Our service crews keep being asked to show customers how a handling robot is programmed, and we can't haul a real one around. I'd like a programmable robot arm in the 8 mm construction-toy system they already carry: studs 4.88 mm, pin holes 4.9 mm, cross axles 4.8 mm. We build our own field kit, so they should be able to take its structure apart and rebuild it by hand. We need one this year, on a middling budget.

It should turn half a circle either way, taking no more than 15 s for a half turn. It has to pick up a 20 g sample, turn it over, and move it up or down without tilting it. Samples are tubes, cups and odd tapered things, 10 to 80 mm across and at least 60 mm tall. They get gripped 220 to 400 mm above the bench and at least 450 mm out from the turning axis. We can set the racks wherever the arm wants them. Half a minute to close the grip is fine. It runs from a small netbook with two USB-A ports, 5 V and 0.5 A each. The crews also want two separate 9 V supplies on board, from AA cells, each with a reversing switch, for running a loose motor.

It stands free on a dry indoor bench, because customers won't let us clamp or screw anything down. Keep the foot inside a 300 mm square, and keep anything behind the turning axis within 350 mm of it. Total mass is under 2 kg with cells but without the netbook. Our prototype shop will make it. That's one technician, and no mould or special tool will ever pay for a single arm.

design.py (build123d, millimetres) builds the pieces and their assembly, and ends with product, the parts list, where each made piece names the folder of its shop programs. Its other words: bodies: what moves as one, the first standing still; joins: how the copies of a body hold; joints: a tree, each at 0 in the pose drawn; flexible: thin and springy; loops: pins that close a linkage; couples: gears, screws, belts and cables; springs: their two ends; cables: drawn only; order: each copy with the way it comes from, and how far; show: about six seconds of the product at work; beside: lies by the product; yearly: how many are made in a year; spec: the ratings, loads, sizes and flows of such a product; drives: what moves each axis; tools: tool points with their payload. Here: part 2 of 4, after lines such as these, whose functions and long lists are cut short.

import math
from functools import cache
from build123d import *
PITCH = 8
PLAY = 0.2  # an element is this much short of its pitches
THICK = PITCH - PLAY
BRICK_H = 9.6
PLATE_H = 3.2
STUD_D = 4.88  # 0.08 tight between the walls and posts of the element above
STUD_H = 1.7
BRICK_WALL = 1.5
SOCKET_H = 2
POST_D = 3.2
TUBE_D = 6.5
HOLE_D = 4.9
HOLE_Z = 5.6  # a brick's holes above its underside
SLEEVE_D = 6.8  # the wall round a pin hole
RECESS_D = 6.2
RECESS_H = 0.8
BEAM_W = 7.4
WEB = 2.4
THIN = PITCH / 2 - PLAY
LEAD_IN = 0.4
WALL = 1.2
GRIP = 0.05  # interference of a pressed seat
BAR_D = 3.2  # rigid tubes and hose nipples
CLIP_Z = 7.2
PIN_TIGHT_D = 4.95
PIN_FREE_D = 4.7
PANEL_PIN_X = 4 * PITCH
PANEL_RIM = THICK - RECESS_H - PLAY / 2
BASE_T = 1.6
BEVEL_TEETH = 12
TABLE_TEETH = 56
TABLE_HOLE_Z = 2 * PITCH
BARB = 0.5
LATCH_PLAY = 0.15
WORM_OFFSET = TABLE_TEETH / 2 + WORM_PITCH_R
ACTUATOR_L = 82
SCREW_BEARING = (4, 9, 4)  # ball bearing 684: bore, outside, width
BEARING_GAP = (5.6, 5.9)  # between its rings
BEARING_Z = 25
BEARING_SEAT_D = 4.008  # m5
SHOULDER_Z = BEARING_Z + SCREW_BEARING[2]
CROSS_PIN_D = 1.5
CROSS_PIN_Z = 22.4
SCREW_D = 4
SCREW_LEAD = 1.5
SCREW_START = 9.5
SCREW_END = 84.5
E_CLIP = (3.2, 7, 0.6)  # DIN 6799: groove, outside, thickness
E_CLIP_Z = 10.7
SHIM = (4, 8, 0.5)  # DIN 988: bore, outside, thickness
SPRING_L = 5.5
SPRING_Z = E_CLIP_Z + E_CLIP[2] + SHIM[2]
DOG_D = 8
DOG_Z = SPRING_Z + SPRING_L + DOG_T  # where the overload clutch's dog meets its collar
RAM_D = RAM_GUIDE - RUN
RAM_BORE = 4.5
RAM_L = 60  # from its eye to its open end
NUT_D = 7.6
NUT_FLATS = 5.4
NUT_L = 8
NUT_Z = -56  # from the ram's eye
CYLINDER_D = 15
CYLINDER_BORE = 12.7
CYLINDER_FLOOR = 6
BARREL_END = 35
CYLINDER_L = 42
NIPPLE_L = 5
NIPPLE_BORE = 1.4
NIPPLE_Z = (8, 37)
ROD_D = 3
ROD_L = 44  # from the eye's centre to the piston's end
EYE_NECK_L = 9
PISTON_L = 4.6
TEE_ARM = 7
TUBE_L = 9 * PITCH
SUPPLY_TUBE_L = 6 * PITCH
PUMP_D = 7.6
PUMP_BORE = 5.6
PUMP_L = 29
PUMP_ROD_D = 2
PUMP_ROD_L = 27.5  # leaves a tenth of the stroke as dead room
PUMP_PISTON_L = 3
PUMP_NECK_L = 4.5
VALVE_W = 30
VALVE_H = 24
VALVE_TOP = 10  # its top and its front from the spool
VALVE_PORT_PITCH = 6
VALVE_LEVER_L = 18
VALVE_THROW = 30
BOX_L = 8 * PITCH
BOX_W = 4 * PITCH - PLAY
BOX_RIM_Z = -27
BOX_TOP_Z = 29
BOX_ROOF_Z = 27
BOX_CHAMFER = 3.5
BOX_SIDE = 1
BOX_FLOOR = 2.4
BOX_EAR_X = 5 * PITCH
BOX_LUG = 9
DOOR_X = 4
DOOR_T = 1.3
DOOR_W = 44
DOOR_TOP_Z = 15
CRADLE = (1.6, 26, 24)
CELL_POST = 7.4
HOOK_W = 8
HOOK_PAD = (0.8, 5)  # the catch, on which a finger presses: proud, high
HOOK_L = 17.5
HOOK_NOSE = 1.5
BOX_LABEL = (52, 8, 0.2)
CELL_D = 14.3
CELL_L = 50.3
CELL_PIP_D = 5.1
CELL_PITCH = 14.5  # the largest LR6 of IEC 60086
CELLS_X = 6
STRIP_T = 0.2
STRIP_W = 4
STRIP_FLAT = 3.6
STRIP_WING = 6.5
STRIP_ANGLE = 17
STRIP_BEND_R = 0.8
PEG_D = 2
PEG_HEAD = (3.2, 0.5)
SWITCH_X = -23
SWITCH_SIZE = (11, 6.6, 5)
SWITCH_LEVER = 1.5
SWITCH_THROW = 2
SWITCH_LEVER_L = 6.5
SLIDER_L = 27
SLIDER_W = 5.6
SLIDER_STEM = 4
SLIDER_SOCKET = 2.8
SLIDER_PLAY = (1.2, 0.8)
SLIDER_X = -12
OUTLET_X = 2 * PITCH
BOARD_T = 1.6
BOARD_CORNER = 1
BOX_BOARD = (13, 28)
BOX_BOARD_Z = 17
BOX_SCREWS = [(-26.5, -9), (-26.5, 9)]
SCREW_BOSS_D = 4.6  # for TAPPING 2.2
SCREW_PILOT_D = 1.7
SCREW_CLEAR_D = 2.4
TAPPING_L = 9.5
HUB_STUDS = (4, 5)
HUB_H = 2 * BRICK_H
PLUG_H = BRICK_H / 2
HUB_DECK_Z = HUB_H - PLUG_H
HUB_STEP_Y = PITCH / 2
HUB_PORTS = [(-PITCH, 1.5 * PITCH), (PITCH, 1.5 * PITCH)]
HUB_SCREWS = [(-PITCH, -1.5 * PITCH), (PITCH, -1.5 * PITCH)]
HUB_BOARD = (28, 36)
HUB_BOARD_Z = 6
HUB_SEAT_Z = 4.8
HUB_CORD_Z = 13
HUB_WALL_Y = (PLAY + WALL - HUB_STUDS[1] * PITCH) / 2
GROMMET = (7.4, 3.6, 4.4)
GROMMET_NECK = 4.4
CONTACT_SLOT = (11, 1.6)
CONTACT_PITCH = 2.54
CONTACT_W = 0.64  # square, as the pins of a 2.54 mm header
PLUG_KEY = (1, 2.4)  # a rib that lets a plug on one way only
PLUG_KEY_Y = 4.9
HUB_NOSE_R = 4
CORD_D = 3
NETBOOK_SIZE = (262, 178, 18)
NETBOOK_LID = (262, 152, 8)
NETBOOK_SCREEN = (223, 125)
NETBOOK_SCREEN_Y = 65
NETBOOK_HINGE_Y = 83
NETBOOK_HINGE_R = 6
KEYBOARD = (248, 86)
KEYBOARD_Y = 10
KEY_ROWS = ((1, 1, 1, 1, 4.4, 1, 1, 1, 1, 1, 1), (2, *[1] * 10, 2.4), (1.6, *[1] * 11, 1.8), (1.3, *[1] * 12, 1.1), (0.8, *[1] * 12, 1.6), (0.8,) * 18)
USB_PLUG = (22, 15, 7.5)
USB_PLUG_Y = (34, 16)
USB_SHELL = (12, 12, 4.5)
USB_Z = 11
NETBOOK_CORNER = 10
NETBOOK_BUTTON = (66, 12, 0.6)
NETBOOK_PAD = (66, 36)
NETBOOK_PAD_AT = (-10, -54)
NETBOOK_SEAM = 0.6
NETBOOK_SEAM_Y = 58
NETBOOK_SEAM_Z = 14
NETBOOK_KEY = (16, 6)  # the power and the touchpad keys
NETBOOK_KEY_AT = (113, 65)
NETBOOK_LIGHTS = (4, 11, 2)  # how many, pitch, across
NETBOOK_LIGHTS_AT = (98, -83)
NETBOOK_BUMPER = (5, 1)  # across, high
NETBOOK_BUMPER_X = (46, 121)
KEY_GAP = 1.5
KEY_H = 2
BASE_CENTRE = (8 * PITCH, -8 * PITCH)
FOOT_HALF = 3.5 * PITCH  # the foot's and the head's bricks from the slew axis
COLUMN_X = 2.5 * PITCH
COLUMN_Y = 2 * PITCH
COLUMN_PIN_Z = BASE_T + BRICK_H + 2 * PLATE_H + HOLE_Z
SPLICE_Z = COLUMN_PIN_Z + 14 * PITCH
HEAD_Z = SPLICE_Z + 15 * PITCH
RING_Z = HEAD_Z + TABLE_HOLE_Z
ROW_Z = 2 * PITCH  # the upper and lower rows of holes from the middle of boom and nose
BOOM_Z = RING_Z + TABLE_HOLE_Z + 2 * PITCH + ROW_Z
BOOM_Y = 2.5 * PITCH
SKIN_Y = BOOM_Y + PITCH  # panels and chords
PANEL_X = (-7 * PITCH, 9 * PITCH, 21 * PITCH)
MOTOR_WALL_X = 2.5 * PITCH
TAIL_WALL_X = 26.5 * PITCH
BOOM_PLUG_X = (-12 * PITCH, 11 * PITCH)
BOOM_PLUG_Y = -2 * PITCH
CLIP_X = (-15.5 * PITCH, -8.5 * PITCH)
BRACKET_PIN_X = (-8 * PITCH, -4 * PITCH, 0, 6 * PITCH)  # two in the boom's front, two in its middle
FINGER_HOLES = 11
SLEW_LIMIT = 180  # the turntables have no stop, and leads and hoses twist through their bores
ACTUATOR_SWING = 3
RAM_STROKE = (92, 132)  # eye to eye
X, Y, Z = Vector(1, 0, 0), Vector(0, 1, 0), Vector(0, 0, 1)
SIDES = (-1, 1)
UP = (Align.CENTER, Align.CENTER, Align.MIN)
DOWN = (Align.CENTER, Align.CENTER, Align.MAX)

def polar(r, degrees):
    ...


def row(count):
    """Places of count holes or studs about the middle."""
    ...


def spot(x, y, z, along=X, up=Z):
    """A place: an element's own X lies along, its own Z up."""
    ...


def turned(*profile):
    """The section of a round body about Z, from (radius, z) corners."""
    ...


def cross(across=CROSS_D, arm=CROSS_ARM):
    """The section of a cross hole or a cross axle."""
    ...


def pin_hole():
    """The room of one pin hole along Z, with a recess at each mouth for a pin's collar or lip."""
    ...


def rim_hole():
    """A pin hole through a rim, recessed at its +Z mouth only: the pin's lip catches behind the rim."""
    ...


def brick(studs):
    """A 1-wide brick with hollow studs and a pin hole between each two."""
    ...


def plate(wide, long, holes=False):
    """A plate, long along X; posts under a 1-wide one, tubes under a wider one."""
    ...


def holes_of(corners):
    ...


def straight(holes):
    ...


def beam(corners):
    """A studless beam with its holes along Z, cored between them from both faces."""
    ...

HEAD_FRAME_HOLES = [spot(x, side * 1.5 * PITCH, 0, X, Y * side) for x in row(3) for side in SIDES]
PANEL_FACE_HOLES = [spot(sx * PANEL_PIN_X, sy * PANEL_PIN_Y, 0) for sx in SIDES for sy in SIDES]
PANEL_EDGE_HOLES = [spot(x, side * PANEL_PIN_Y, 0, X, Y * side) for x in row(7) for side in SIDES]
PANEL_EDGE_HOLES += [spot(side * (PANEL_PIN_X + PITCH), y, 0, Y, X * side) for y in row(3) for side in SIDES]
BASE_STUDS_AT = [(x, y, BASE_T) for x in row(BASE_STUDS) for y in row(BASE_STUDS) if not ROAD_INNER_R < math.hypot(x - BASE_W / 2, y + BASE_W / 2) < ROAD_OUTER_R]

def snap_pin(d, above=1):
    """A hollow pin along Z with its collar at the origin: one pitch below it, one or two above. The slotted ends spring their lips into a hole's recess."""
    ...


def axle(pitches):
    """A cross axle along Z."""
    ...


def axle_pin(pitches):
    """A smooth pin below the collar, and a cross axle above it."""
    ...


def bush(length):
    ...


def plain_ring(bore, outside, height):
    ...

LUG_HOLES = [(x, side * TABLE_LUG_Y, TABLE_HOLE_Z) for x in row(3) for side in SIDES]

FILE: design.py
def make_lead_screw():
    """Its lower end has the bearing's seat, a cross hole, and a groove for the clip."""
    with BuildPart() as part:
        with Locations((0, 0, SCREW_START)):
            Cylinder(SCREW_D / 2, SCREW_END - SCREW_START, align=UP)
        chamfer(part.edges().filter_by(GeomType.CIRCLE), LEAD_IN)
        with Locations((0, 0, BEARING_Z)):
            Cylinder(BEARING_SEAT_D / 2, SCREW_BEARING[2], align=UP)
        add(nipple(CROSS_PIN_Z, -PITCH, PITCH, CROSS_PIN_D), mode=Mode.SUBTRACT)
        with Locations((0, 0, E_CLIP_Z)):
            add(plain_ring(*E_CLIP[:2], E_CLIP[2] + GRIP), mode=Mode.SUBTRACT)
    return part.part


def make_lead_nut():
    with BuildPart() as part:
        Cylinder(NUT_D / 2, NUT_L, align=UP)
        Box(PITCH, NUT_FLATS, NUT_L, align=UP, mode=Mode.INTERSECT)
        Cylinder((SCREW_D + GRIP) / 2, NUT_L, align=UP, mode=Mode.SUBTRACT)
    return part.part


def make_inner_ring():
    return plain_ring(SCREW_BEARING[0], BEARING_GAP[0], SCREW_BEARING[2])


def make_outer_ring():
    return plain_ring(BEARING_GAP[1], *SCREW_BEARING[1:])


@cache
def eye(neck_d, neck_l):
    """A pin eye about X, with a round neck that reaches to z = neck_l."""
    with BuildPart() as part:
        Cylinder(BEAM_W / 2, THICK, rotation=(0, 90, 0))
        Cylinder(neck_d / 2, abs(neck_l), align=UP if neck_l > 0 else DOWN)
        Cylinder(HOLE_D / 2, 2 * PITCH, rotation=(0, 90, 0), mode=Mode.SUBTRACT)
    return part.part


def make_actuator_ram():
    """The nut lies in a window across it, which takes its pull and its torque."""
    with BuildPart() as part:
        add(eye(RECESS_D, -CYLINDER_FLOOR))
        with Locations((0, 0, -RAM_L)):
            Cylinder(RAM_D / 2, RAM_L - CYLINDER_FLOOR + BRICK_WALL, align=UP)
            Cylinder(RAM_BORE / 2, RAM_L - CYLINDER_FLOOR, align=UP, mode=Mode.SUBTRACT)
        with Locations((0, 0, NUT_Z)):
            Box(PITCH, NUT_FLATS + PLAY, NUT_L + PLAY, align=UP, mode=Mode.SUBTRACT)
    return part.part


# ======== Air cylinder: pivots about X, pushes along Z, nipples toward +Y
@cache
def nipple(z, root, tip, d=BAR_D):
    with BuildPart() as part, Locations(spot(0, root, z, X, Y)):
        Cylinder(d / 2, tip - root, align=UP)
    return part.part


NIPPLE_TIP = CYLINDER_D / 2 + NIPPLE_L
PUMP_TIP = PUMP_D / 2 + NIPPLE_L


def make_cylinder_barrel():
    with BuildPart() as part:
        add(eye(RECESS_D, CYLINDER_FLOOR))
        revolve(turned((0, CYLINDER_FLOOR - BRICK_WALL), (CYLINDER_D / 2, CYLINDER_FLOOR - WALL), (CYLINDER_D / 2, BARREL_END), (0, BARREL_END)), Axis.Z)
        add(nipple(NIPPLE_Z[0], 0, NIPPLE_TIP))
        with Locations((0, 0, CYLINDER_FLOOR)):
            Cylinder(CYLINDER_BORE / 2, BARREL_END, align=UP, mode=Mode.SUBTRACT)
        add(nipple(NIPPLE_Z[0], 0, NIPPLE_TIP, NIPPLE_BORE), mode=Mode.SUBTRACT)
    return part.part


def make_cylinder_head():
    """It guides the rod."""
    with BuildPart() as part:
        with Locations((0, 0, BARREL_END)):
            Cylinder(CYLINDER_D / 2, CYLINDER_L - BARREL_END, align=UP)
            fillet(part.edges().sort_by(Axis.Z)[-1], WALL)
            Cylinder(CYLINDER_BORE / 2, SOCKET_H, align=DOWN)
        add(nipple(NIPPLE_Z[1], 0, NIPPLE_TIP))
        Cylinder(CYLINDER_BORE / 2 - WALL, NIPPLE_Z[1] + WALL, align=UP, mode=Mode.SUBTRACT)
        Cylinder((ROD_D + PLAY / 2) / 2, CYLINDER_L, align=UP, mode=Mode.SUBTRACT)
        add(nipple(NIPPLE_Z[1], 0, NIPPLE_TIP, NIPPLE_BORE), mode=Mode.SUBTRACT)
    return part.part


def make_rod_eye():
    with BuildPart() as part:
        add(eye(RECESS_D, -EYE_NECK_L))
        add(pin_hole(), rotation=(0, 90, 0), mode=Mode.SUBTRACT)
        with Locations((0, 0, -EYE_NECK_L)):
            Cylinder((ROD_D - GRIP) / 2, EYE_NECK_L - PITCH / 2, align=UP, mode=Mode.SUBTRACT)
    return part.part


def make_piston_rod():
    """With its piston; the origin is the centre of its eye."""
    with BuildPart() as part, Locations((0, 0, -ROD_L)):
        Cylinder(ROD_D / 2, ROD_L - PITCH / 2, align=UP)
        Cylinder((CYLINDER_BORE - PLAY / 2) / 2, PISTON_L, align=UP)
    return part.part


def make_hose_tee():
    """Three nipples: on +X, -X and +Y."""
    with BuildPart() as part:
        for d, mode in ((BAR_D, Mode.ADD), (NIPPLE_BORE, Mode.SUBTRACT)):
            Cylinder(d / 2, 2 * TEE_ARM, rotation=(0, 90, 0), mode=mode)
            add(nipple(0, 0, TEE_ARM, d - PLAY / 2), mode=mode)
    return part.part


def rigid_tube(length):
    with BuildPart() as part:
        Cylinder(BAR_D / 2, length)
        Cylinder(NIPPLE_BORE / 2, length, mode=Mode.SUBTRACT)
    return part.part


def make_air_tube():
    return rigid_tube(TUBE_L)


def make_supply_tube():
    return rigid_tube(SUPPLY_TUBE_L)


def make_pump_barrel():
    with BuildPart() as part:
        add(eye(RECESS_D, CYLINDER_FLOOR))
        with Locations((0, 0, PUMP_L)):
            Cylinder(PUMP_D / 2, PUMP_L - CYLINDER_FLOOR + BRICK_WALL, align=DOWN)
            Cylinder((PUMP_ROD_D + PLAY / 2) / 2, PITCH, align=DOWN, mode=Mode.SUBTRACT)
        add(nipple(NIPPLE_Z[0], 0, PUMP_TIP))
        with Locations((0, 0, CYLINDER_FLOOR)):
            Cylinder(PUMP_BORE / 2, PUMP_L - CYLINDER_FLOOR - SOCKET_H, align=UP, mode=Mode.SUBTRACT)
        add(nipple(NIPPLE_Z[0], 0, PUMP_TIP, NIPPLE_BORE), mode=Mode.SUBTRACT)
    return part.part


def make_pump_plunger():
    with BuildPart() as part:
        add(eye(RECESS_D, -PUMP_NECK_L))
        with Locations((0, 0, -PUMP_ROD_L)):
            Cylinder(PUMP_ROD_D / 2, PUMP_ROD_L - PUMP_NECK_L, align=UP)
            Cylinder((PUMP_BORE - PLAY / 2) / 2, PUMP_PISTON_L, align=UP)
    return part.part


VALVE_HOLES = [(-k * PITCH, -BRICK_H, 0) for k in (1, 2)]
VALVE_PORTS = [(k * VALVE_PORT_PITCH, VALVE_TOP, 0) for k in (-1, 0, 1)]  # the middle one is the inlet


def make_valve_body():
    """The spool turns about Z, and its lever swings between the sides of a notch toward +X."""
    with BuildPart() as part:
        with BuildSketch(), Locations((VALVE_TOP, VALVE_TOP)):
            RectangleRounded(VALVE_W, VALVE_H, SOCKET_H, align=Align.MAX)
        extrude(amount=THICK / 2, both=True)
        Cylinder((BEAM_W + PLAY / 2) / 2, THICK, mode=Mode.SUBTRACT)
        with BuildSketch():
            Polygon((0, 0), polar(VALVE_H, -VALVE_THROW), polar(VALVE_H, VALVE_THROW), align=None)
            with PolarLocations(VALVE_H / 2, 2, -VALVE_THROW, 4 * VALVE_THROW):
                Rectangle(VALVE_H, BAR_D)
        extrude(amount=(THIN + PLAY) / 2, both=True, mode=Mode.SUBTRACT)
        with Locations(*VALVE_HOLES):
            add(pin_hole(), mode=Mode.SUBTRACT)
        with Locations(*VALVE_PORTS):
            add(nipple(0, 0, NIPPLE_L))
            add(nipple(0, 0, NIPPLE_L, NIPPLE_BORE), mode=Mode.SUBTRACT)
    return part.part


def make_valve_spool():
    with BuildPart() as part:
        Cylinder(BEAM_W / 2, THICK)
        Box(VALVE_LEVER_L, BAR_D, THIN, align=(Align.MIN, Align.CENTER, Align.CENTER))
        extrude(cross(), amount=THICK, both=True, mode=Mode.SUBTRACT)
    return part.part


# ======== Battery box
CELL_X = [CELLS_X + k * CELL_PITCH for k in (-1, 0, 1)]
ROOF_STRIPS = [spot(x - CELL_PITCH / 2, side * CELL_PITCH / 2, BOX_ROOF_Z, X, -Z) for x in CELL_X[::2] for side in SIDES]
FLOOR_STRIPS = [spot(CELLS_X - CELL_PITCH / 2, side * CELL_PITCH / 2, BOX_RIM_Z) for side in SIDES] + [spot(CELL_X[2], 0, BOX_RIM_Z, Y)]
BOX_END_HOLES = [spot(side * BOX_EAR_X, 0, z, Y, X * side) for side in SIDES for z in row(5)[::4]]
BOX_SIDE_HOLES = [spot(end * BOX_EAR_X, side * 1.5 * PITCH, z, X, Y * side) for end in SIDES for side in SIDES for z in row(5)]


@cache
def box_room():
    """The inside of the case."""
    with BuildPart() as room:
        with Locations((0, 0, BOX_RIM_Z)):
            Box(BOX_L - 2 * WALL, BOX_W - 2 * BOX_SIDE, BOX_ROOF_Z - BOX_RIM_Z, align=UP)
        chamfer(room.edges().filter_by(Axis.X).group_by(Axis.Z)[-1], BOX_ROOF_Z - BOX_TOP_Z + BOX_CHAMFER + LEAD_IN)
    return room.part


def door_outline(less=0):
    with BuildSketch(Plane.XZ) as outline, Locations((DOOR_X, BOX_RIM_Z)):
        Rectangle(DOOR_W - 2 * less, DOOR_TOP_Z - BOX_RIM_Z - less, align=(Align.CENTER, Align.MIN))
    return outline.sketch


@cache
def lip_pockets(tier):
    """In the upper lugs from above, or the lower ones from below: the room for the lip of the pin."""
    z, back, front = BOX_TOP_Z if tier > 0 else BOX_RIM_Z, BOX_L / 2 - PLAY, BOX_EAR_X - THICK / 2 + RECESS_H + PLAY
    with BuildPart() as room:
        with BuildSketch(Plane.XY.offset(z)), GridLocations(back + front, PITCH, 2, 1):
            Rectangle(front - back, TUBE_D)
        extrude(amount=tier * (ROW_Z - RECESS_D / 2) - z)
    return room.part


@cache
def peg(staked):
    """The peg that holds a contact strip: as printed, or with its end melted down to a head."""
    d, (head_d, head_h) = PEG_D - PLAY / 2, PEG_HEAD
    with BuildPart() as part:
        Cylinder(d / 2, STRIP_T + (0 if staked else head_h * (head_d / d) ** 2), align=UP)
        if staked:
            with Locations((0, 0, STRIP_T)):
                Cylinder(head_d / 2, head_h, align=UP)
    return part.part


@cache
def make_box_case(staked=True):
    reach = BOX_EAR_X + THICK / 2 - BOX_L / 2
    with BuildPart() as part:
        with Locations((0, 0, BOX_RIM_Z)):
            Box(BOX_L, BOX_W, BOX_TOP_Z - BOX_RIM_Z, align=UP)
        chamfer(part.edges().filter_by(Axis.X).group_by(Axis.Z)[-1], BOX_CHAMFER)
        with BuildSketch(*[Plane((side * BOX_L / 2, 0, 0), x_dir=Y, z_dir=X * side) for side in SIDES]):
            with GridLocations(BOX_W - PANEL_RIM, PITCH, 2, 1):  # two ears at each end
                Rectangle(PANEL_RIM, 4 * PITCH + BOX_LUG)
            with GridLocations(PITCH, 4 * PITCH, 1, 2):  # and two lugs between them
                Rectangle(BOX_LUG, BOX_LUG)
        extrude(amount=reach)
        with Locations(*BOX_END_HOLES, *BOX_SIDE_HOLES):
            add(rim_hole(), mode=Mode.SUBTRACT)
        add([lip_pockets(1), lip_pockets(-1)], mode=Mode.SUBTRACT)
        add(box_room(), mode=Mode.SUBTRACT)
        extrude(door_outline(), amount=BOX_W, both=True, mode=Mode.SUBTRACT)
        with Locations((0, 0, BOX_RIM_Z + HOOK_L - LATCH_PLAY)):
            Box(BOX_L, HOOK_W + 2 * PLAY, HOOK_PAD[1] + HOOK_NOSE + BARB, align=UP, mode=Mode.SUBTRACT)
        with Locations((SWITCH_X, 0, BOX_ROOF_Z)):
            Box(SLIDER_STEM + 2 * SWITCH_THROW + SLIDER_PLAY[0], SLIDER_STEM + SLIDER_PLAY[1], PITCH, mode=Mode.SUBTRACT)
        with Locations(*ROOF_STRIPS):
            add(peg(staked))
        boss = BOX_ROOF_Z - BOX_BOARD_Z - BOARD_T
        with Locations(*[(x, y, BOX_ROOF_Z) for x, y in BOX_SCREWS]):
            Cylinder(SCREW_BOSS_D / 2, boss, align=DOWN)
            Cylinder(SCREW_PILOT_D / 2, boss, align=DOWN, mode=Mode.SUBTRACT)
        with Locations((OUTLET_X, 0, BOX_TOP_Z)):
            Cylinder(POST_D / 2, PITCH, mode=Mode.SUBTRACT)
            with GridLocations(PITCH, PITCH, 2, 2):
                Cylinder(STUD_D / 2, STUD_H, align=UP)
    return part.part


@cache
def make_box_cover(staked=True):
    """The dark cover is the drawer that the cells stand in: a floor with two side leaves, six seats, and a hook at each end."""
    hook = BOX_L / 2 - WALL - PLAY
    catch, pad = BOX_RIM_Z + HOOK_L, hook + HOOK_PAD[0]
    ramp = catch + HOOK_PAD[1]
    with BuildPart() as part:
        extrude(door_outline(PLAY), amount=BOX_W / 2, both=True)
        with Locations((0, 0, BOX_RIM_Z)):
            Box(BOX_L, BOX_W - 2 * DOOR_T, DOOR_TOP_Z - BOX_RIM_Z, align=UP, mode=Mode.SUBTRACT)
            Box(BOX_L, BOX_W, BOX_FLOOR, align=DOWN)
        with BuildSketch(Plane.XZ):
            Polygon((hook - WALL - PLAY, BOX_RIM_Z), (hook, BOX_RIM_Z), (hook, catch), (pad, catch), (pad, ramp), (hook - PLAY, ramp + HOOK_NOSE), (hook - WALL, ramp + HOOK_NOSE), align=None)
            mirror(about=Plane.YZ)
        extrude(amount=HOOK_W / 2, both=True)
        with BuildSketch(Plane.XY.offset(BOX_RIM_Z)):  # two walls and two posts give each cell its seat, with a gap for the hook to spring into
            with Locations((CELLS_X, 0)), GridLocations(3 * CELL_PITCH + CRADLE[0], PITCH, 2, 1):
                Rectangle(*CRADLE[:2])
            with Locations((CELLS_X, 0)), GridLocations(CELL_PITCH, PITCH, 2, 1):
                Rectangle(CRADLE[0], CELL_POST)
                Rectangle(CELL_POST, CRADLE[0])
            with Locations((hook, 0)):
                Rectangle(PITCH, HOOK_W + SOCKET_H, mode=Mode.SUBTRACT)
        extrude(amount=CRADLE[2])
        with Locations(*FLOOR_STRIPS):
            add(peg(staked))
    return part.part


def make_box_slider():
    """The orange slider; its stem, at the origin, grips the switch's lever."""
    knob = SLIDER_X - SWITCH_X
    with BuildPart() as part:
        with Locations((knob, 0, 0)):
            Box(SLIDER_L, SLIDER_W, SOCKET_H, align=UP)
        with BuildSketch(Plane.XZ):
            Polygon((knob - RECESS_D, SOCKET_H), (knob + RECESS_D, SOCKET_H), (knob + POST_D, PITCH), (knob - POST_D, PITCH), align=None)
            with Locations((knob, RECESS_D)):
                Circle(BEAM_W / 2)
                Circle(HOLE_D / 2, mode=Mode.SUBTRACT)
        extrude(amount=SLIDER_STEM / 2, both=True)
        Box(SLIDER_STEM, SLIDER_STEM, SLIDER_STEM, align=DOWN)
        with Locations((0, 0, -SLIDER_STEM)):
            Box(SWITCH_LEVER - GRIP, SWITCH_LEVER - GRIP, SLIDER_SOCKET, align=UP, mode=Mode.SUBTRACT)
    return part.part


def make_box_label():
    """It says to take the box off only while the other one is on."""
    with BuildPart() as part:
        Box(*BOX_LABEL, align=UP)
    return part.part


def make_contact_strip():
    """A flat on a peg, and two wings that press on the ends of two cells."""
    with BuildPart() as part:
        with BuildSketch(Plane.XZ):
            with BuildLine():
                faces = []
                for z in (0, STRIP_T):
                    flat = Line((0, z), (STRIP_FLAT / 2, z))
                    bend = JernArc(flat @ 1, X, STRIP_BEND_R + STRIP_T - z, STRIP_ANGLE)
                    faces.append(PolarLine(bend @ 1, STRIP_WING, STRIP_ANGLE))
                Line(faces[0] @ 1, faces[1] @ 1)
                Line((0, 0), (0, STRIP_T))
            make_face()
            mirror(about=Plane.YZ)
        extrude(amount=STRIP_W / 2, both=True)
        Cylinder(PEG_D / 2, PITCH, mode=Mode.SUBTRACT)
    return part.part


def make_cell():
    """IEC LR6, plus at the top."""
    with BuildPart() as part:
        Cylinder(CELL_D / 2, CELL_L - WALL, align=UP)
        chamfer(part.edges().filter_by(GeomType.CIRCLE), BARB)
        Cylinder(CELL_PIP_D / 2, CELL_L, align=UP)
    return part.part


def make_switch_body():
    length, width, height = SWITCH_SIZE
    with BuildPart() as part:
        Box(*SWITCH_SIZE, align=UP)
        with Locations((0, 0, height)):
            Box(SWITCH_LEVER + 2 * SWITCH_THROW, SWITCH_LEVER + PLAY / 2, SOCKET_H, align=DOWN, mode=Mode.SUBTRACT)
        with Locations((0, 0, height / 2)):
            Box(length - WALL, width - WALL, SOCKET_H, align=UP, mode=Mode.SUBTRACT)
    return part.part


def make_switch_lever():
    length, width, height = SWITCH_SIZE
    with BuildPart() as part, Locations((0, 0, height / 2 + PLAY / 4)):
        Box(length / 2, width - WALL - PLAY / 2, SOCKET_H - PLAY / 2, align=UP)
        Box(SWITCH_LEVER, SWITCH_LEVER, SWITCH_LEVER_L, align=UP)
    return part.part


def board(size, holes):
    with BuildPart() as part:
        with BuildSketch():
            RectangleRounded(*size, BOARD_CORNER)
            with Locations(*holes):
                Circle(SCREW_CLEAR_D / 2, mode=Mode.SUBTRACT)
        extrude(amount=BOARD_T)
    return part.part


def make_switch_board():
    return board(BOX_BOARD, [(x - SWITCH_X, y) for x, y in BOX_SCREWS])


def make_screw():
    """TAPPING 2.2 x 9.5."""
    with BuildPart() as part:
        revolve(turned((0, -TAPPING_L), (0.2, -TAPPING_L), (1.1, 1.8 - TAPPING_L), (1.1, 0), (2.1, 0), (2.1, 1.05), (1.4, 1.8), (0, 1.8)), Axis.Z)
    return part.part


def stud_connector(height):
    """A keyed 2 x 2 stud connector: four contacts between its rows of studs, and below them a slot that takes the next one's."""
    with BuildPart() as part:
        Box(2 * PITCH - PLAY, 2 * PITCH - PLAY, height, align=UP)
        with GridLocations(PITCH, PITCH, 2, 2):
            Cylinder(STUD_D / 2, height + STUD_H, align=UP)
            Cylinder((STUD_D - GRIP) / 2, SOCKET_H, align=UP, mode=Mode.SUBTRACT)
        with GridLocations(CONTACT_PITCH, PITCH, 4, 1):
            Box(CONTACT_W, CONTACT_W, height + STUD_H, align=UP)
        Box(*CONTACT_SLOT, SOCKET_H, align=UP, mode=Mode.SUBTRACT)
        with Locations((0, PLUG_KEY_Y, 0)):
            Box(*PLUG_KEY, height + STUD_H, align=UP)
            Box(*(size + 2 * PLAY for size in PLUG_KEY), SOCKET_H, align=UP, mode=Mode.SUBTRACT)
    return part.part


def make_lead_plug():
    return stud_connector(PLUG_H)


def make_box_outlet():
    return stud_connector(WEB)


# ======== USB hub
@cache
def cord_notch():
    """The notch in the cover's front wall: the grommet slides into it, and a tongue of the base closes it."""
    with BuildPart() as room:
        with BuildSketch(Plane((0, HUB_WALL_Y, PLATE_H))):
            Rectangle(GROMMET_NECK + 2 * PLAY, 2 * WALL)
        extrude(amount=HUB_CORD_Z + GROMMET[2] / 2 - PLATE_H)
    return room.part


def make_cord_grommet():
    """Moulded on the USB cord; its two grooves take the wall."""
    with BuildPart() as part:
        Box(*GROMMET)
        with GridLocations(GROMMET_NECK + PITCH, PITCH, 2, 1):
            Box(PITCH, WALL + 2 * PLAY, PITCH, mode=Mode.SUBTRACT)
        add(nipple(0, -PITCH, PITCH, CORD_D), mode=Mode.SUBTRACT)
    return part.part


@cache
def make_hub_base():
    """A 4 x 5 plate's underside; two of its tubes rise as bosses and take the screws' heads."""
    wide, long = HUB_STUDS
    with BuildPart() as part:
        with BuildSketch():
            Rectangle(wide * PITCH - PLAY, long * PITCH - PLAY)
        extrude(amount=PLATE_H)
        with BuildSketch(Plane.XY.offset(PLATE_H)):  # the lip that locates the cover
            Rectangle(wide * PITCH - 2 * (PLAY + WALL), long * PITCH - 2 * (PLAY + WALL))
            offset(amount=-WALL, mode=Mode.SUBTRACT)
        extrude(amount=WALL)
        with BuildSketch(Plane((0, HUB_WALL_Y + PLAY, PLATE_H))):  # the tongue under the cord's grommet
            Rectangle(GROMMET_NECK, WALL + PLAY)
        extrude(amount=HUB_CORD_Z - GROMMET[2] / 2 - PLATE_H)
        Box(wide * PITCH - PLAY - 2 * BRICK_WALL, long * PITCH - PLAY - 2 * BRICK_WALL, SOCKET_H, align=UP, mode=Mode.SUBTRACT)
        with Locations(*[(x, y, PLATE_H) for x, y in HUB_SCREWS]):
            Cylinder(SLEEVE_D / 2, HUB_BOARD_Z - PLATE_H, align=UP)
        with Locations((0, HUB_PORTS[0][1], PLATE_H)):  # a post under the ports
            Cylinder(POST_D / 2, HUB_BOARD_Z - PLATE_H, align=UP)
        with GridLocations(PITCH, PITCH, wide - 1, long - 1):
            Cylinder(TUBE_D / 2, SOCKET_H, align=UP)
            Cylinder(PIN_FREE_D / 2, SOCKET_H, align=UP, mode=Mode.SUBTRACT)
        with Locations(*[(x, y, SOCKET_H) for x, y in HUB_SCREWS]):
            Cone(PIN_FREE_D / 2, (PIN_FREE_D - PLAY) / 2, HUB_SEAT_Z - SOCKET_H, align=UP, mode=Mode.SUBTRACT)
            Cylinder(SCREW_CLEAR_D / 2, PITCH, align=UP, mode=Mode.SUBTRACT)
    return part.part


@cache
def hub_shape(less):
    """The cover's outside, or with less = its wall, its inside: a tall front and a low deck for the plugs."""
    width, length = (n * PITCH - PLAY - 2 * less for n in HUB_STUDS)
    with BuildPart() as part:
        with BuildSketch(Plane.XY.offset(PLATE_H)):
            Rectangle(width, length)
        extrude(amount=HUB_H - PLATE_H - less)
        fillet(part.edges().group_by(Axis.Z)[-1].sort_by(Axis.Y)[0], HUB_NOSE_R - less)
        with BuildSketch(Plane.YZ), Locations((HUB_STEP_Y - less, HUB_DECK_Z - less)):
            Rectangle(length, PITCH, align=Align.MIN)
        extrude(amount=width, both=True, mode=Mode.SUBTRACT)
    return part.part


@cache
def make_hub_cover():
    foot = HUB_BOARD_Z + BOARD_T
    boss = HUB_H - WALL - foot
    with BuildPart() as part:
        add(hub_shape(0))
        add(hub_shape(WALL), mode=Mode.SUBTRACT)
        with Locations(*[(x, y, HUB_H if y < HUB_STEP_Y else HUB_DECK_Z) for x in row(HUB_STUDS[0]) for y in row(HUB_STUDS[1])[1:]]):
            Cylinder(STUD_D / 2, STUD_H, align=UP)
        with Locations(*[(x, y, foot) for x, y in HUB_SCREWS]):
            Cylinder(SCREW_BOSS_D / 2, boss, align=UP)
            Cylinder(SCREW_PILOT_D / 2, boss - SOCKET_H, align=UP, mode=Mode.SUBTRACT)
        with Locations(*[(x, y, HUB_DECK_Z) for x, y in HUB_PORTS]):
            Box(*CONTACT_SLOT, WALL, align=DOWN, mode=Mode.SUBTRACT)
            with Locations((0, PLUG_KEY_Y, 0)):
                Box(*PLUG_KEY, STUD_H, align=UP)
        add(cord_notch(), mode=Mode.SUBTRACT)
    return part.part


def make_hub_board():
    return board(HUB_BOARD, HUB_SCREWS)


# ======== The netbook that runs the program
def make_netbook_base():
    width, depth, height = NETBOOK_SIZE
    row_pitch = KEYBOARD[1] / len(KEY_ROWS)
    with BuildPart() as part:
        with BuildSketch():
            RectangleRounded(width, depth, NETBOOK_CORNER)
        extrude(amount=height)
        chamfer(part.edges().group_by(Axis.Z)[0], NETBOOK_CORNER / 2)
        with Locations((0, NETBOOK_HINGE_Y, height)):
            Cylinder(NETBOOK_HINGE_R, NETBOOK_SCREEN[0], rotation=(0, 90, 0))
        with Locations((0, KEYBOARD_Y, height)):
            Box(KEYBOARD[0] + KEY_GAP, KEYBOARD[1] + KEY_GAP, KEY_H, align=DOWN, mode=Mode.SUBTRACT)
        with BuildSketch(Plane.XY.offset(height - KEY_H)):
            for k, keys in enumerate(KEY_ROWS):
                unit = KEYBOARD[0] / sum(keys)
                for i, key in enumerate(keys):
                    with Locations(((sum(keys[:i]) + key / 2) * unit - KEYBOARD[0] / 2, KEYBOARD_Y - KEYBOARD[1] / 2 + (k + 0.5) * row_pitch)):
                        Rectangle(key * unit - KEY_GAP, row_pitch - KEY_GAP)
        extrude(amount=KEY_H)
        with Locations(*[(width / 2, y, USB_Z) for y in USB_PLUG_Y]):  # two USB-A sockets
            Box(2 * USB_SHELL[0], *USB_SHELL[1:], mode=Mode.SUBTRACT)
        with BuildSketch(Plane.XY.offset(height)):  # the touchpad, the seam behind the keyboard, the status lights
            with Locations(NETBOOK_PAD_AT):
                Rectangle(*NETBOOK_PAD)
            with Locations((0, NETBOOK_SEAM_Y)):
                Rectangle(width, KEY_GAP)
            with Locations(NETBOOK_LIGHTS_AT), GridLocations(NETBOOK_LIGHTS[1], PITCH, NETBOOK_LIGHTS[0], 1):
                Circle(NETBOOK_LIGHTS[2] / 2)
        extrude(amount=-NETBOOK_SEAM, mode=Mode.SUBTRACT)
        with BuildSketch(Plane.XY.offset(NETBOOK_SEAM_Z)):  # the seam between its two shells
            RectangleRounded(width, depth, NETBOOK_CORNER)
            offset(amount=-NETBOOK_SEAM, mode=Mode.SUBTRACT)
        extrude(amount=NETBOOK_SEAM, mode=Mode.SUBTRACT)
        with BuildSketch(Plane.XY.offset(height)), Locations(*[(side * NETBOOK_KEY_AT[0], NETBOOK_KEY_AT[1]) for side in SIDES]):
            SlotOverall(*NETBOOK_KEY)
        extrude(amount=NETBOOK_BUTTON[2])
    return part.part


def make_netbook_lid():
    """Its hinge edge lies on X, and the screen looks toward -Z."""
    width, tall, thick = NETBOOK_LID
    with BuildPart() as part:
        with BuildSketch():
            RectangleRounded(width, tall, NETBOOK_CORNER, align=(Align.CENTER, Align.MIN))
        extrude(amount=thick / 2, both=True)
        fillet(part.edges().filter_by(Plane.XY), KEY_H)
        with BuildSketch(Plane.XY.offset(-thick / 2)):
            with Locations((0, NETBOOK_SCREEN_Y)):
                Rectangle(*NETBOOK_SCREEN)
            with Locations((0, tall - NETBOOK_CORNER)):
                Circle(thick / 2)  # the camera
        extrude(amount=KEY_H, mode=Mode.SUBTRACT)
        with Locations(*[(side * x, tall - NETBOOK_CORNER, -thick / 2) for x in NETBOOK_BUMPER_X for side in SIDES]):
            Cylinder(NETBOOK_BUMPER[0] / 2, NETBOOK_BUMPER[1], align=DOWN)
    return part.part


def make_netbook_screen():
    with BuildPart() as part:
        Box(*NETBOOK_SCREEN, KEY_H / 2, align=DOWN)
    return part.part


def make_netbook_button():
    with BuildPart() as part:
        Box(*NETBOOK_BUTTON, align=UP)
    return part.part


def make_usb_plug():
    with BuildPart() as part:
        Box(*USB_PLUG, align=(Align.MIN, Align.CENTER, Align.CENTER))
        fillet(part.edges().filter_by(Axis.X), SOCKET_H)
        Box(*USB_SHELL, align=(Align.MAX, Align.CENTER, Align.CENTER))
    return part.part


# ======== The system's elements, by size
def make_axle_2():
    return axle(2)


def make_axle_3():
    return axle(3)


def make_axle_4():
    return axle(4)


def make_axle_6():
    return axle(6)


def make_axle_7():
    return axle(7)


def make_axle_8():
    return axle(8)


def make_axle_9():
    return axle(9)


def make_axle_10():
    return axle(10)


def make_axle_11():
    return axle(11)


def make_axle_pin():
    return axle_pin(1)


def make_beam_3():
    return beam(straight(3))


def make_beam_5():
    return beam(straight(5))


def make_beam_7():
    return beam(straight(7))


def make_beam_9():
    return beam(straight(9))


def make_beam_11():
    return beam(straight(FINGER_HOLES))


def make_beam_15():
    return beam(straight(15))


def make_brick_1x2():
    return brick(2)


def make_brick_1x4():
    return brick(4)


def make_brick_1x6():
    return brick(6)


def make_brick_1x8():
    return brick(8)


def make_brick_1x10():
    return brick(10)


def make_brick_1x12():
    return brick(12)


def make_brick_1x14():
    return brick(14)


def make_brick_1x16():
    return brick(16)


def make_bush():
    return bush(THICK)


def make_friction_pin():
    return snap_pin(PIN_TIGHT_D)


def make_half_bush():
    return bush(THIN)


def make_holed_plate():
    return plate(2, 8, holes=True)


def make_long_axle_pin():
    return axle_pin(2)


def make_long_friction_pin():
    return snap_pin(PIN_TIGHT_D, 2)


def make_long_smooth_pin():
    return snap_pin(PIN_FREE_D, 2)


def make_plate_1x2():
    return plate(1, 2)


def make_plate_1x4():
    return plate(1, 4)


def make_plate_1x6():
    return plate(1, 6)


def make_plate_1x8():
    return plate(1, 8)


def make_plate_1x10():
    return plate(1, 10)


def make_plate_2x4():
    return plate(2, 4)


def make_plate_2x6():
    return plate(2, 6)


def make_plate_2x8():
    return plate(2, 8)


def make_smooth_pin():
    return snap_pin(PIN_FREE_D)


# ======== The build: where each copy goes, and in what order
PLACES, BODIES, JOINS = {}, {"base": []}, []
JOINTS, COUPLES, LOOPS, SPRINGS = [], [], [], []
STUDS, SOCKETS, HOLES, PIN_SEATS, CROSSES, AXLES = {}, [], {}, [], [], []
PIN_GRIPS = {  # how a pin holds in each hole along it, from its short end
    "Friction pin": ("snap", "snap"),
    "Smooth pin": ("snap", "snap"),
    "Long friction pin": ("snap", "press", "snap"),
    "Long smooth pin": ("snap", "snap", "snap"),  # the middle element is caught between the collar and the third one
    "Axle pin": ("snap",),
    "Long axle pin": ("snap",),
}


def point(place, *local):
    return (place * Pos(*local)).position


def way_of(place, direction=Z):
    return point(place, direction) - place.position


def listed(vector):
    return [round(v, 4) + 0 for v in vector]


def grid_key(vector):
    return tuple(round(5 * v + 0.1) for v in vector)


def body_of(copy):
    return next(body for body, copies in BODIES.items() if copy in copies)


def joint(moves, on, place, axis=Z, name=None, kind="hinge", **more):
    JOINTS.append({"name": name or moves, "type": kind, "on": on, "moves": moves, "at": listed(place.position), "axis": listed(way_of(place, axis)), **more})


def couple(follows, drive, ratio, follower, driver, **more):
    COUPLES.append({"follows": follows, "drive": drive, "ratio": ratio, "between": [follower, driver], **more})


def meshed(place, teeth, mate, mate_teeth, contact):
    """A gear's place, turned until its teeth fit its mate's at their point of contact; and its turns to one of the mate."""
    bearing = lambda gear: math.degrees(math.atan2(*tuple(point(gear.inverse(), contact))[1::-1]))
    tangent = lambda gear: way_of(gear).cross(contact - gear.position)
    sense = math.copysign(1, tangent(place).dot(tangent(mate)))
    return place * Rot(0, 0, bearing(place) + (180 - sense * bearing(mate) * mate_teeth) % 360 / teeth), sense * mate_teeth / teeth

class Kit:
    """A group that is built aside. Places are given in its frame; way is the side that a copy comes from."""

    def __init__(self, name, body, frame=Location()):
        self.name, self.body, self.frame, self.steps = name, body, frame, []

    def step(self, copies, way, travel):
        self.steps.append({"put": copies, "from": listed(way_of(self.frame, way)), "travel": travel})

    def put(self, piece, place, way, travel=PITCH, body=None):
        """Without a way, the copy comes with the one before it."""
        PLACES.setdefault(piece, []).append(self.frame * place)
        copy = f"{piece}-{len(PLACES[piece])}"
        BODIES.setdefault(body or self.body, []).append(copy)
        if way is None:
            self.steps[-1]["put"].append(copy)
        else:
            self.step([copy], way, travel)
        return copy

    def take(self, kit, way, travel=2 * PITCH):
        self.steps.append({"group": kit.name, "steps": kit.steps})
        self.step(["@" + kit.name], way, travel)

    def holed(self, copy, place, holes):
        HOLES.update({grid_key(point(self.frame * place, hole)): copy for hole in holes})
        return copy

    def studded(self, copy, place, long, wide, height):
        for x in row(long):
            for y in row(wide):
                SOCKETS.append((copy, grid_key(point(self.frame * place, x, y, 0))))
                STUDS[grid_key(point(self.frame * place, x, y, height))] = copy
        return copy

    def brick(self, studs, colour, place, way=None):
        copy = self.put(f"Brick 1x{studs} {colour}", place, way or way_of(place))
        return self.holed(self.studded(copy, place, studs, 1, BRICK_H), place, [(x, 0, HOLE_Z) for x in row(studs - 1)])

    def plate(self, wide, long, colour, place, way=None, layers=1):
        for layer in (place * Pos(0, 0, k * PLATE_H) for k in range(layers)):
            self.studded(self.put(f"Plate {wide}x{long} {colour}", layer, way or way_of(place)), layer, long, wide, PLATE_H)

    def plugs(self, place, count, below=False):
        for layer in (place * Pos(0, 0, (-k - 1 if below else k) * PLUG_H) for k in range(count)):
            self.studded(self.put("Lead plug", layer, way_of(place, -Z if below else Z)), layer, 2, 2, PLUG_H)

    def beam(self, holes, colour, place, way, travel=PITCH, body=None, piece=None):
        return self.holed(self.put(piece or f"Beam {holes} {colour}", place, way, travel, body), place, holes_of(straight(holes)))

    def panel(self, place, way):
        return self.holed(self.put("Panel 5x11", place, way), place, [hole.position for hole in PANEL_FACE_HOLES + PANEL_EDGE_HOLES])

    def pins(self, collars, way, piece="Friction pin", long_end=1, body=None):
        """Pins pushed in from way until their collars lie at these points; long_end = -1 puts a long pin's long end in first."""
        for k, collar in enumerate(collars):
            place = spot(*collar, Y if abs(way.X) > 0.5 else X, way * long_end)
            copy = self.put(piece, place, None if k else way, PITCH * (1 if long_end > 0 else 2), body)
            PIN_SEATS.extend((copy, grid_key(point(self.frame * place, 0, 0, z)), grip) for z, grip in zip(row(4)[1:], PIN_GRIPS[piece]))
        return self.steps[-1]["put"]

    def axle(self, pitches, place, way, body=None, colour="black"):
        copy = self.put(f"Axle {pitches} {colour}", place, way, pitches * PITCH, body)
        AXLES.append((copy, self.frame * place, pitches * PITCH / 2))
        return copy

    def keyed(self, piece, place, way, travel=PITCH, body=None, crosses=((0, 0, 0),)):
        """A gear, bush or other element that grips an axle in each of its cross holes."""
        copy = self.put(piece, place, way, travel, body)
        CROSSES.extend((copy, point(self.frame * place, hole)) for hole in crosses)
        return copy


def system_joins():
    """Studs in sockets, axles in cross holes, and pins snapped into holes."""
    found = [(copy, STUDS[key], "press") for copy, key in SOCKETS if key in STUDS]
    for shaft, place, half in AXLES:
        seats = [(copy, point(place.inverse(), at)) for copy, at in CROSSES if body_of(copy) == body_of(shaft)]
        found += [(copy, shaft, "press") for copy, at in seats if math.hypot(at.X, at.Y) < PLAY and abs(at.Z) < half]
    found += [(copy, HOLES[key], grip) for copy, key, grip in PIN_SEATS if key in HOLES]
    return [list(join) for join in dict.fromkeys(found)]


def fit_motor(kit, name, way, shaft, shaft_body):
    """A gear motor is pushed on its two pins; its output turns with the shaft that stands in it."""
    place = kit.frame.inverse() * MOTOR_AT[name]
    housing = kit.put("Motor housing", place, way, 2 * PITCH)
    kit.holed(kit.put("Motor cap", place, None), place, [(*polar(PITCH, 90 * k), -PITCH / 2) for k in range(4)])
    output = kit.keyed("Motor output carrier", spot(*place.position, way_of(shaft, X), way_of(place)), None, body=shaft_body, crosses=[(0, 0, -SOCKET_H)])
    MOTORS[name] = [housing, output]


def build_turntable(kit, base_at, ring_at, ring_piece, ring_body):
    base = kit.holed(kit.put("Turntable base", base_at, way_of(base_at)), base_at * Rot(180, 0, 0), LUG_HOLES)
    ring = kit.holed(kit.put(ring_piece, ring_at, way_of(ring_at), 2 * PITCH, ring_body), ring_at, LUG_HOLES)
    JOINS.append([ring, base, "snap"])
    return ring


def fit_clutch(kit, piece, hub_at, gear_at, way, hub_body, gear_body):
    """The 24-tooth slip clutch is pushed on its axle. Gives the gear."""
    gear = kit.put(piece, gear_at, way, 2 * PITCH, gear_body)
    kit.keyed("Clutch hub", hub_at, None, body=hub_body)
    return gear


def level(bricks):
    return BASE_T + bricks * BRICK_H


def build_foot(kit):
    baseplate = kit.put("Baseplate", Pos(*BASE_CENTRE), Z)
    STUDS.update({grid_key(Vector(BASE_CENTRE) + stud): baseplate for stud in BASE_STUDS_AT})
    for side in SIDES:
        kit.brick(16, "yellow", spot(side * FOOT_HALF, 0, level(0), Y))
        for studs, x in ((4, -6), (6, 0), (4, 6)):
            kit.brick(studs, "yellow", spot(x * PITCH, side * FOOT_HALF, level(0)))
    kit.brick(16, "yellow", spot(0, FOOT_HALF, level(1)))
    kit.brick(12, "yellow", spot(-2 * PITCH, -FOOT_HALF, level(1)))
    for side in SIDES:
        for end in SIDES:
            kit.brick(4, "yellow", spot(side * FOOT_HALF, end * 6 * PITCH, level(1), Y))
    spare = spot(6 * PITCH, -8 * PITCH, level(0), Y)
    kit.studded(kit.put("Holed plate 2x8 grey", spare, Z), spare, 8, 2, PLATE_H)


def build_column_side(side):
    """Two pairs of uprights, spliced by grey bricks, between a block of the foot and a block of the head."""
    kit, x, out = Kit(f"column side {side:+}", "base"), side * FOOT_HALF, X * side
    pins = lambda heights, way, at=x - side * PITCH / 2: kit.pins([(at, end * COLUMN_Y, z) for end in SIDES for z in heights], way)
    upright = lambda at, end, z: spot(at, end * (COLUMN_Y - HOLE_Z), z, Z, Y * end)
    for z in (COLUMN_PIN_Z, COLUMN_PIN_Z + ROW_Z):
        kit.plate(1, 6, "yellow", spot(x, 0, z - HOLE_Z - 2 * PLATE_H, Y), layers=2)
        kit.brick(6, "yellow", spot(x, 0, z - HOLE_Z, Y))
    pins((COLUMN_PIN_Z, COLUMN_PIN_Z + ROW_Z), -out)
    for end in SIDES:
        kit.brick(16, "yellow", upright(side * COLUMN_X, end, SPLICE_Z - 8 * PITCH), -out)
    pins((SPLICE_Z - 4 * PITCH, SPLICE_Z - PITCH), out)
    for end in SIDES:
        kit.brick(10, "grey", upright(x, end, SPLICE_Z), out)
    pins((SPLICE_Z + PITCH, SPLICE_Z + 4 * PITCH), -out)
    for end in SIDES:
        kit.brick(16, "yellow", upright(side * COLUMN_X, end, SPLICE_Z + 8 * PITCH), -out)
    ties = (SPLICE_Z - 2 * PITCH, SPLICE_Z + 3 * PITCH)
    pins(ties, out, x + side * PITCH / 2)
    for z in ties:
        kit.beam(5, "grey", spot(x + side * PITCH, 0, z, Y, X), out)
    pins((HEAD_Z - ROW_Z, HEAD_Z), out)
    block = Kit(f"head block {side:+}", "base")
    block.brick(8, "yellow", spot(x, 0, HEAD_Z - ROW_Z - HOLE_Z, Y))
    block.plate(1, 8, "yellow", spot(x, 0, HEAD_Z - HOLE_Z - 2 * PLATE_H, Y), layers=2)
    block.brick(6, "yellow", spot(x, 0, HEAD_Z - HOLE_Z, Y))
    kit.take(block, out)
    return kit


def build_column(kit):
    for side in SIDES:
        kit.take(build_column_side(side), Z)
        kit.pins([(side * 3 * PITCH, 0, z) for z in (COLUMN_PIN_Z - ROW_Z, COLUMN_PIN_Z)], X * -side)  # a beam between the uprights locks each side to the foot
        kit.beam(3, "yellow", spot(side * COLUMN_X, 0, COLUMN_PIN_Z - PITCH, Z, X), X * -side)
    for end in SIDES:
        for long, z in ((8, -4), (6, 0), (8, 4)):
            kit.plate(2, long, "black", spot(0, end * COLUMN_X, SPLICE_Z + z * PITCH, X, Y * end))
    kit.plugs(spot(2 * PITCH, -COLUMN_X - PLATE_H, SPLICE_Z, X, -Y), 2)


def build_head():
    """The slew: a worm on the turntable's ring; its motor stands behind the head"""
    kit, centre = Kit("head", "base"), spot(0, 0, RING_Z)
    ring = build_turntable(kit, centre, centre, "Turntable ring grey", "boom")
    frame = kit.keyed("Head frame", Pos(0, 0, HEAD_Z), -Z, crosses=[(side * COLUMN_X, 0, 0) for side in SIDES])
    kit.holed(frame, Pos(0, 0, HEAD_Z), [hole.position for hole in HEAD_FRAME_HOLES])
    for side in SIDES:
        kit.pins([(x, side * 3 * PITCH, HEAD_Z) for x in (-PITCH, PITCH)], Y * side, "Long friction pin", -1)
        kit.brick(10, "yellow", spot(PITCH, side * FOOT_HALF, HEAD_Z - HOLE_Z), Y * side)
        kit.plate(1, 4, "yellow", spot(WORM_OFFSET, side * FOOT_HALF, RING_Z - HOLE_Z - 2 * PLATE_H), layers=2)
        kit.brick(4, "yellow", spot(WORM_OFFSET, side * FOOT_HALF, RING_Z - HOLE_Z))
    posts = (WORM_OFFSET - PITCH, WORM_OFFSET + PITCH)
    kit.pins([(x, -4 * PITCH, z) for x in posts for z in (HEAD_Z, RING_Z)], -Y)
    for x in posts:
        kit.beam(3, "yellow", spot(x, -FOOT_HALF - PITCH, HEAD_Z + PITCH, Z, Y), -Y)
    kit.pins([(posts[1], 3 * PITCH, HEAD_Z)], -Y)  # the far bearing is tied down on its inner side, where the worm's thrust lifts it
    kit.pins([(posts[1], 3 * PITCH, RING_Z)], -Y, "Long friction pin", -1)
    kit.beam(3, "yellow", spot(posts[1], FOOT_HALF - PITCH, HEAD_Z + PITCH, Z, Y), -Y)
    shaft = spot(WORM_OFFSET, 0, RING_Z, -X, -Y)
    worm = kit.keyed("Worm", shaft, X, body="slew worm")
    for z in row(6)[:2] + row(6)[4:]:
        kit.keyed("Bush grey", shaft * Pos(0, 0, z), Z, body="slew worm")
    kit.axle(9, shaft * Pos(0, 0, -PITCH / 2), Y, "slew worm", "grey")
    kit.pins([(posts[0], 4 * PITCH, RING_Z)], Y)
    joint("boom", "base", centre, name="slew", range=[-SLEW_LIMIT, SLEW_LIMIT])
    joint("slew worm", "base", shaft)
    couple("slew worm", "slew", TABLE_TEETH, worm, ring)
    fit_motor(kit, "slew", Y, shaft, "slew worm")
    return kit


def mount_head(main):
    """Two axles through the column's top bricks lock the head's frame, and with it the turntable, to the column."""
    main.take(build_head(), Z, 3 * PITCH)
    for side in SIDES:
        main.axle(2, spot(side * 3 * PITCH, 0, HEAD_Z, Y, X), X * side, colour="yellow")


def build_boom(actuator):
    """Two rows of bricks on each side, tied by plates, the motor's wall and the tail wall, and clad with panels. It is built round the actuator, whose brackets splice its front to its middle."""
    kit = Kit("boom", "boom", BOOM)
    low, middle, high = (z - HOLE_Z for z in (-ROW_Z, 0, ROW_Z))
    under, over = low - PLATE_H, high + BRICK_H
    kit.take(actuator, Z)
    for side in SIDES:
        out, y = Y * side, side * BOOM_Y
        kit.beam(15, "yellow", spot(-PITCH, y - side * PITCH, -ROW_Z, X * -side, out), out, piece="Actuator bracket")
        kit.pins([(x, y - side * PITCH / 2, -ROW_Z) for x in BRACKET_PIN_X], out)
        kit.brick(16, "yellow", spot(6 * PITCH, y, low), out)
        kit.brick(14, "yellow", spot(-9 * PITCH, y, low), out)
        kit.plate(1, 4, "black", spot(-2 * PITCH, y, under), -Z)
        kit.plate(1, 4, "yellow", spot(15 * PITCH, y, under), -Z)
        kit.brick(12, "yellow", spot(20 * PITCH, y, low))
        kit.plate(1, 10, "yellow", spot(14 * PITCH, y, low + BRICK_H))
    for x in BOOM_PLUG_X:
        kit.plate(2, 6, "black", spot(x, 0, under, Y), -Z)
    kit.plate(2, 6, "yellow", spot(TAIL_WALL_X - PITCH / 2, 0, under, Y), -Z)
    kit.brick(6, "yellow", spot(TAIL_WALL_X, 0, low, Y))
    # Two piers bond the tail wall into the sides. The panels' pins shut them in between the side rows, and the boxes' pins between the wall's, so their studs can't lift
    piers = [(4, "yellow", spot(TAIL_WALL_X - 1.5 * PITCH, side * BOOM_Y, 0)) for side in SIDES]
    for studs, colour, wall in ((6, "black", spot(MOTOR_WALL_X, 0, 0, Y)), (4, "yellow", spot(TAIL_WALL_X, 0, 0, Y)), *piers):
        kit.plate(1, studs, colour, wall * Pos(0, 0, low + BRICK_H), layers=2)
        kit.brick(studs, colour, wall * Pos(0, 0, middle))
        kit.plate(1, studs, colour, wall * Pos(0, 0, middle + BRICK_H), layers=2)
    kit.pins([(MOTOR_WALL_X + PITCH / 2, y, 0) for y in (-PITCH, PITCH)], X)
    kit.brick(6, "yellow", spot(TAIL_WALL_X, 0, high, Y))
    for y in (-BOOM_Y, BOOM_Y):
        kit.brick(16, "yellow", spot(6 * PITCH, y, high))
        kit.brick(12, "yellow", spot(20 * PITCH, y, high))
        kit.plate(1, 10, "grey", spot(-3 * PITCH, y, over))
        kit.plate(1, 4, "yellow", spot(15 * PITCH, y, over))
        kit.brick(10, "yellow", spot(-11 * PITCH, y, high), -Z)
        kit.plate(1, 10, "yellow", spot(14 * PITCH, y, high - PLATE_H), -Z)
        clips = [kit.studded(kit.put("Clip tile", spot(x, y, over), Z), spot(x, y, over), 1, 1, PLATE_H) for x in CLIP_X]
        tube = kit.put("Air tube", spot(sum(CLIP_X) / 2, y, over + CLIP_Z, Y, X), -X, TUBE_L)
        JOINS.extend([tube, clip, "press"] for clip in clips)
    kit.plate(2, 6, "black", spot(3 * PITCH, 0, over, Y))
    kit.plate(2, 6, "yellow", spot(TAIL_WALL_X - PITCH / 2, 0, over, Y))
    for side in SIDES:
        out, y = Y * side, side * SKIN_Y
        stations = [3 * PITCH, *(x + end * PANEL_PIN_X for x in PANEL_X for end in SIDES)]
        gap = (PANEL_X[0] + PANEL_PIN_X, ROW_Z)  # the upper row is open here for the hoses, and the panel's hole stays empty
        kit.pins([(x, y - side * PITCH / 2, z) for x in stations for z in (-ROW_Z, ROW_Z) if (x, z) != gap], out)
        kit.panel(spot(PANEL_X[0], y, 0, X, out), out)
        kit.beam(5, "yellow", spot(3 * PITCH, y, 0, Z, Y), out)
        skin, seam = Kit(f"tail skin {side:+}", "boom", BOOM), sum(PANEL_X[1:]) / 2
        skin.beam(5, "yellow", spot(seam, y, 0, Z, X), out)
        skin.pins([(seam + PITCH / 2, y, z) for z in (-PITCH, PITCH)], X, "Long friction pin", -1)
        for end, x in zip(SIDES, PANEL_X[1:]):
            skin.panel(spot(x, y, 0, X, out), X * end)
        kit.take(skin, out)
    for x in BOOM_PLUG_X:
        kit.plugs(spot(x, BOOM_PLUG_Y, under, Y), 2, below=True)
    return kit


def mount_boom(main, actuator):
    """Four upright beams pin the boom to the turntable's lugs."""
    for side in SIDES:
        pins = lambda kit, heights: kit.pins([(x, side * 3 * PITCH, z) for x in (-PITCH, PITCH) for z in heights], Y * side)
        pins(main, [RING_Z + TABLE_HOLE_Z])
        if side > 0:
            main.pins([(x, -3 * PITCH, BOOM_Z + z) for x in (-PITCH, PITCH) for z in (-ROW_Z, ROW_Z)], Y)
            main.take(build_boom(actuator), Y)
            pins(main, [BOOM_Z - ROW_Z, BOOM_Z + ROW_Z])
        for x in (-PITCH, PITCH):
            main.beam(7, "yellow", spot(x, side * SKIN_Y, BOOM_Z - PITCH, Z, Y), Y * side)


def build_spindle():
    """Gives the group, the screw and the mitre gear."""
    kit, pinned = Kit("spindle", "lead screw", ACTUATOR_AT), Rot(0, 0, 45)
    screw = kit.put("Lead screw", pinned, Z)
    collar = kit.put("Actuator collar", pinned, -Z, 2 * PITCH)
    pin = kit.put("Cross pin", pinned * spot(0, -DOG_D / 2, CROSS_PIN_Z, X, Y), way_of(pinned, Y))
    dog = kit.put("Actuator dog", Pos(0, 0, DOG_Z), -Z, 2 * PITCH)
    spring = kit.put("Actuator spring", Pos(0, 0, SPRING_Z), -Z)
    kit.put("Spring shim", Pos(0, 0, SPRING_Z - SHIM[2]), -Z)
    clip = kit.put("E-clip", Pos(0, 0, E_CLIP_Z), -X)
    hub = kit.put("Actuator hub", Location(), -Z, 2 * PITCH)
    gear = kit.put("Bevel gear 12", Location(), -Z)
    JOINS.extend([[gear, hub, "press"], [screw, collar, "press"], [pin, collar, "press"], [hub, dog, "snap"], [clip, screw, "snap"]])
    SPRINGS.append({"copy": spring, **{end: [kit.body, listed(point(ACTUATOR_AT, 0, 0, z))] for end, z in (("from", SPRING_Z), ("to", SPRING_Z + SPRING_L))}})
    return kit, screw, gear


def build_actuator():
    """The bearing's outer ring bears on its shoulder when the ram pulls; epoxy holds it when the ram pushes."""
    pivot, length = ACTUATOR_AT, (RAM_EYE - ACTUATOR_AT.position).length
    kit = Kit("linear actuator", "actuator", pivot)
    housing = kit.put("Actuator housing", Location(), Z)
    outer = kit.put("Bearing outer ring", Pos(0, 0, BEARING_Z), -Z, 5 * PITCH)
    inner = kit.put("Bearing inner ring", Pos(0, 0, BEARING_Z), None, body="lead screw")
    spindle, screw, gear = build_spindle()
    kit.take(spindle, -Z, SCREW_END + PITCH)
    ram_kit = Kit("ram", "ram", pivot)
    ram = ram_kit.put("Actuator ram", Pos(0, 0, length), Z)
    nut = ram_kit.put("Lead screw nut", Pos(0, 0, length + NUT_Z), X)
    gland = kit.put("Actuator gland", Pos(0, 0, ACTUATOR_L), Z)
    kit.take(ram_kit, Z, RAM_L)
    JOINS.extend([[inner, screw, "press"], [outer, housing, "glue"], [gland, housing, "glue"]])
    joint("actuator", "boom", pivot, X, range=[-ACTUATOR_SWING, ACTUATOR_SWING])
    joint("ram", "actuator", pivot * Pos(0, 0, ACTUATOR_L), kind="slide", range=[round(end - length, 1) for end in RAM_STROKE])
    joint("lead screw", "actuator", pivot * Pos(0, 0, (BEARING_Z + SHOULDER_Z) / 2))
    couple("lead screw", "ram", -360 / SCREW_LEAD, screw, nut, unit=True)
    return kit, gear


def build_lift_drive(main, screw_gear):
    """Motor, mitre gears, 8:24 outside the boom, mitre gears, linear actuator."""
    pivot, foot = ACTUATOR_AT, ACTUATOR_AT.position
    LOOPS.append({"between": ["ram", "lower chords"], "at": listed(RAM_EYE), "axis": listed(Y)})
    cone = BEVEL_TEETH / 2
    wheel_shaft, wheel_ratio = meshed(spot(*foot, X, Y), BEVEL_TEETH, pivot, BEVEL_TEETH, point(pivot, cone, 0, cone))
    pinion_shaft, pinion_ratio = meshed(spot(PITCH, 0, BOOM_Z, X, Y), 8, wheel_shaft, 24, point(BOOM, PITCH / 2, 0, 0))
    motor_shaft, motor_ratio = meshed(spot(PITCH, 0, BOOM_Z, Y, X), BEVEL_TEETH, pinion_shaft, BEVEL_TEETH, point(BOOM, PITCH + cone, cone, 0))
    motor_gear = main.keyed("Bevel gear 12", motor_shaft, -X, body="lift motor shaft", crosses=[(0, 0, cone)])
    main.axle(2, motor_shaft * Pos(0, 0, 1.5 * PITCH), X, "lift motor shaft")
    joint("lift motor shaft", "boom", motor_shaft * Pos(0, 0, 1.5 * PITCH), -Z)
    fit_motor(main, "lift", X, motor_shaft, "lift motor shaft")
    gears = {}
    for body, shaft, teeth, bushes in (("lift pinion", pinion_shaft, 8, (-2.5, 1.5, 2.5)), ("lift wheel", wheel_shaft, 24, (-2.5, 2.5))):
        bevel = main.keyed("Bevel gear 12", shaft, X * (1 if teeth > 8 else -1), SOCKET_H, body)
        for y in bushes:
            main.keyed("Bush grey", shaft * Pos(0, 0, y * PITCH), Z if abs(y) < 2 else -X, body=body)
        main.axle(9, shaft * Pos(0, 0, -PITCH / 2), -Y, body)
        gears[teeth] = bevel, main.keyed(f"Gear {teeth}", shaft * Pos(0, 0, -SKIN_Y - PITCH), -Y, body=body)
        joint(body, "boom", shaft)
    couple("lift wheel", "lead screw", wheel_ratio, gears[24][0], screw_gear)
    couple("lift pinion", "lift wheel", pinion_ratio, gears[8][1], gears[24][1])
    couple("lift motor shaft", "lift pinion", -motor_ratio, motor_gear, gears[8][0])
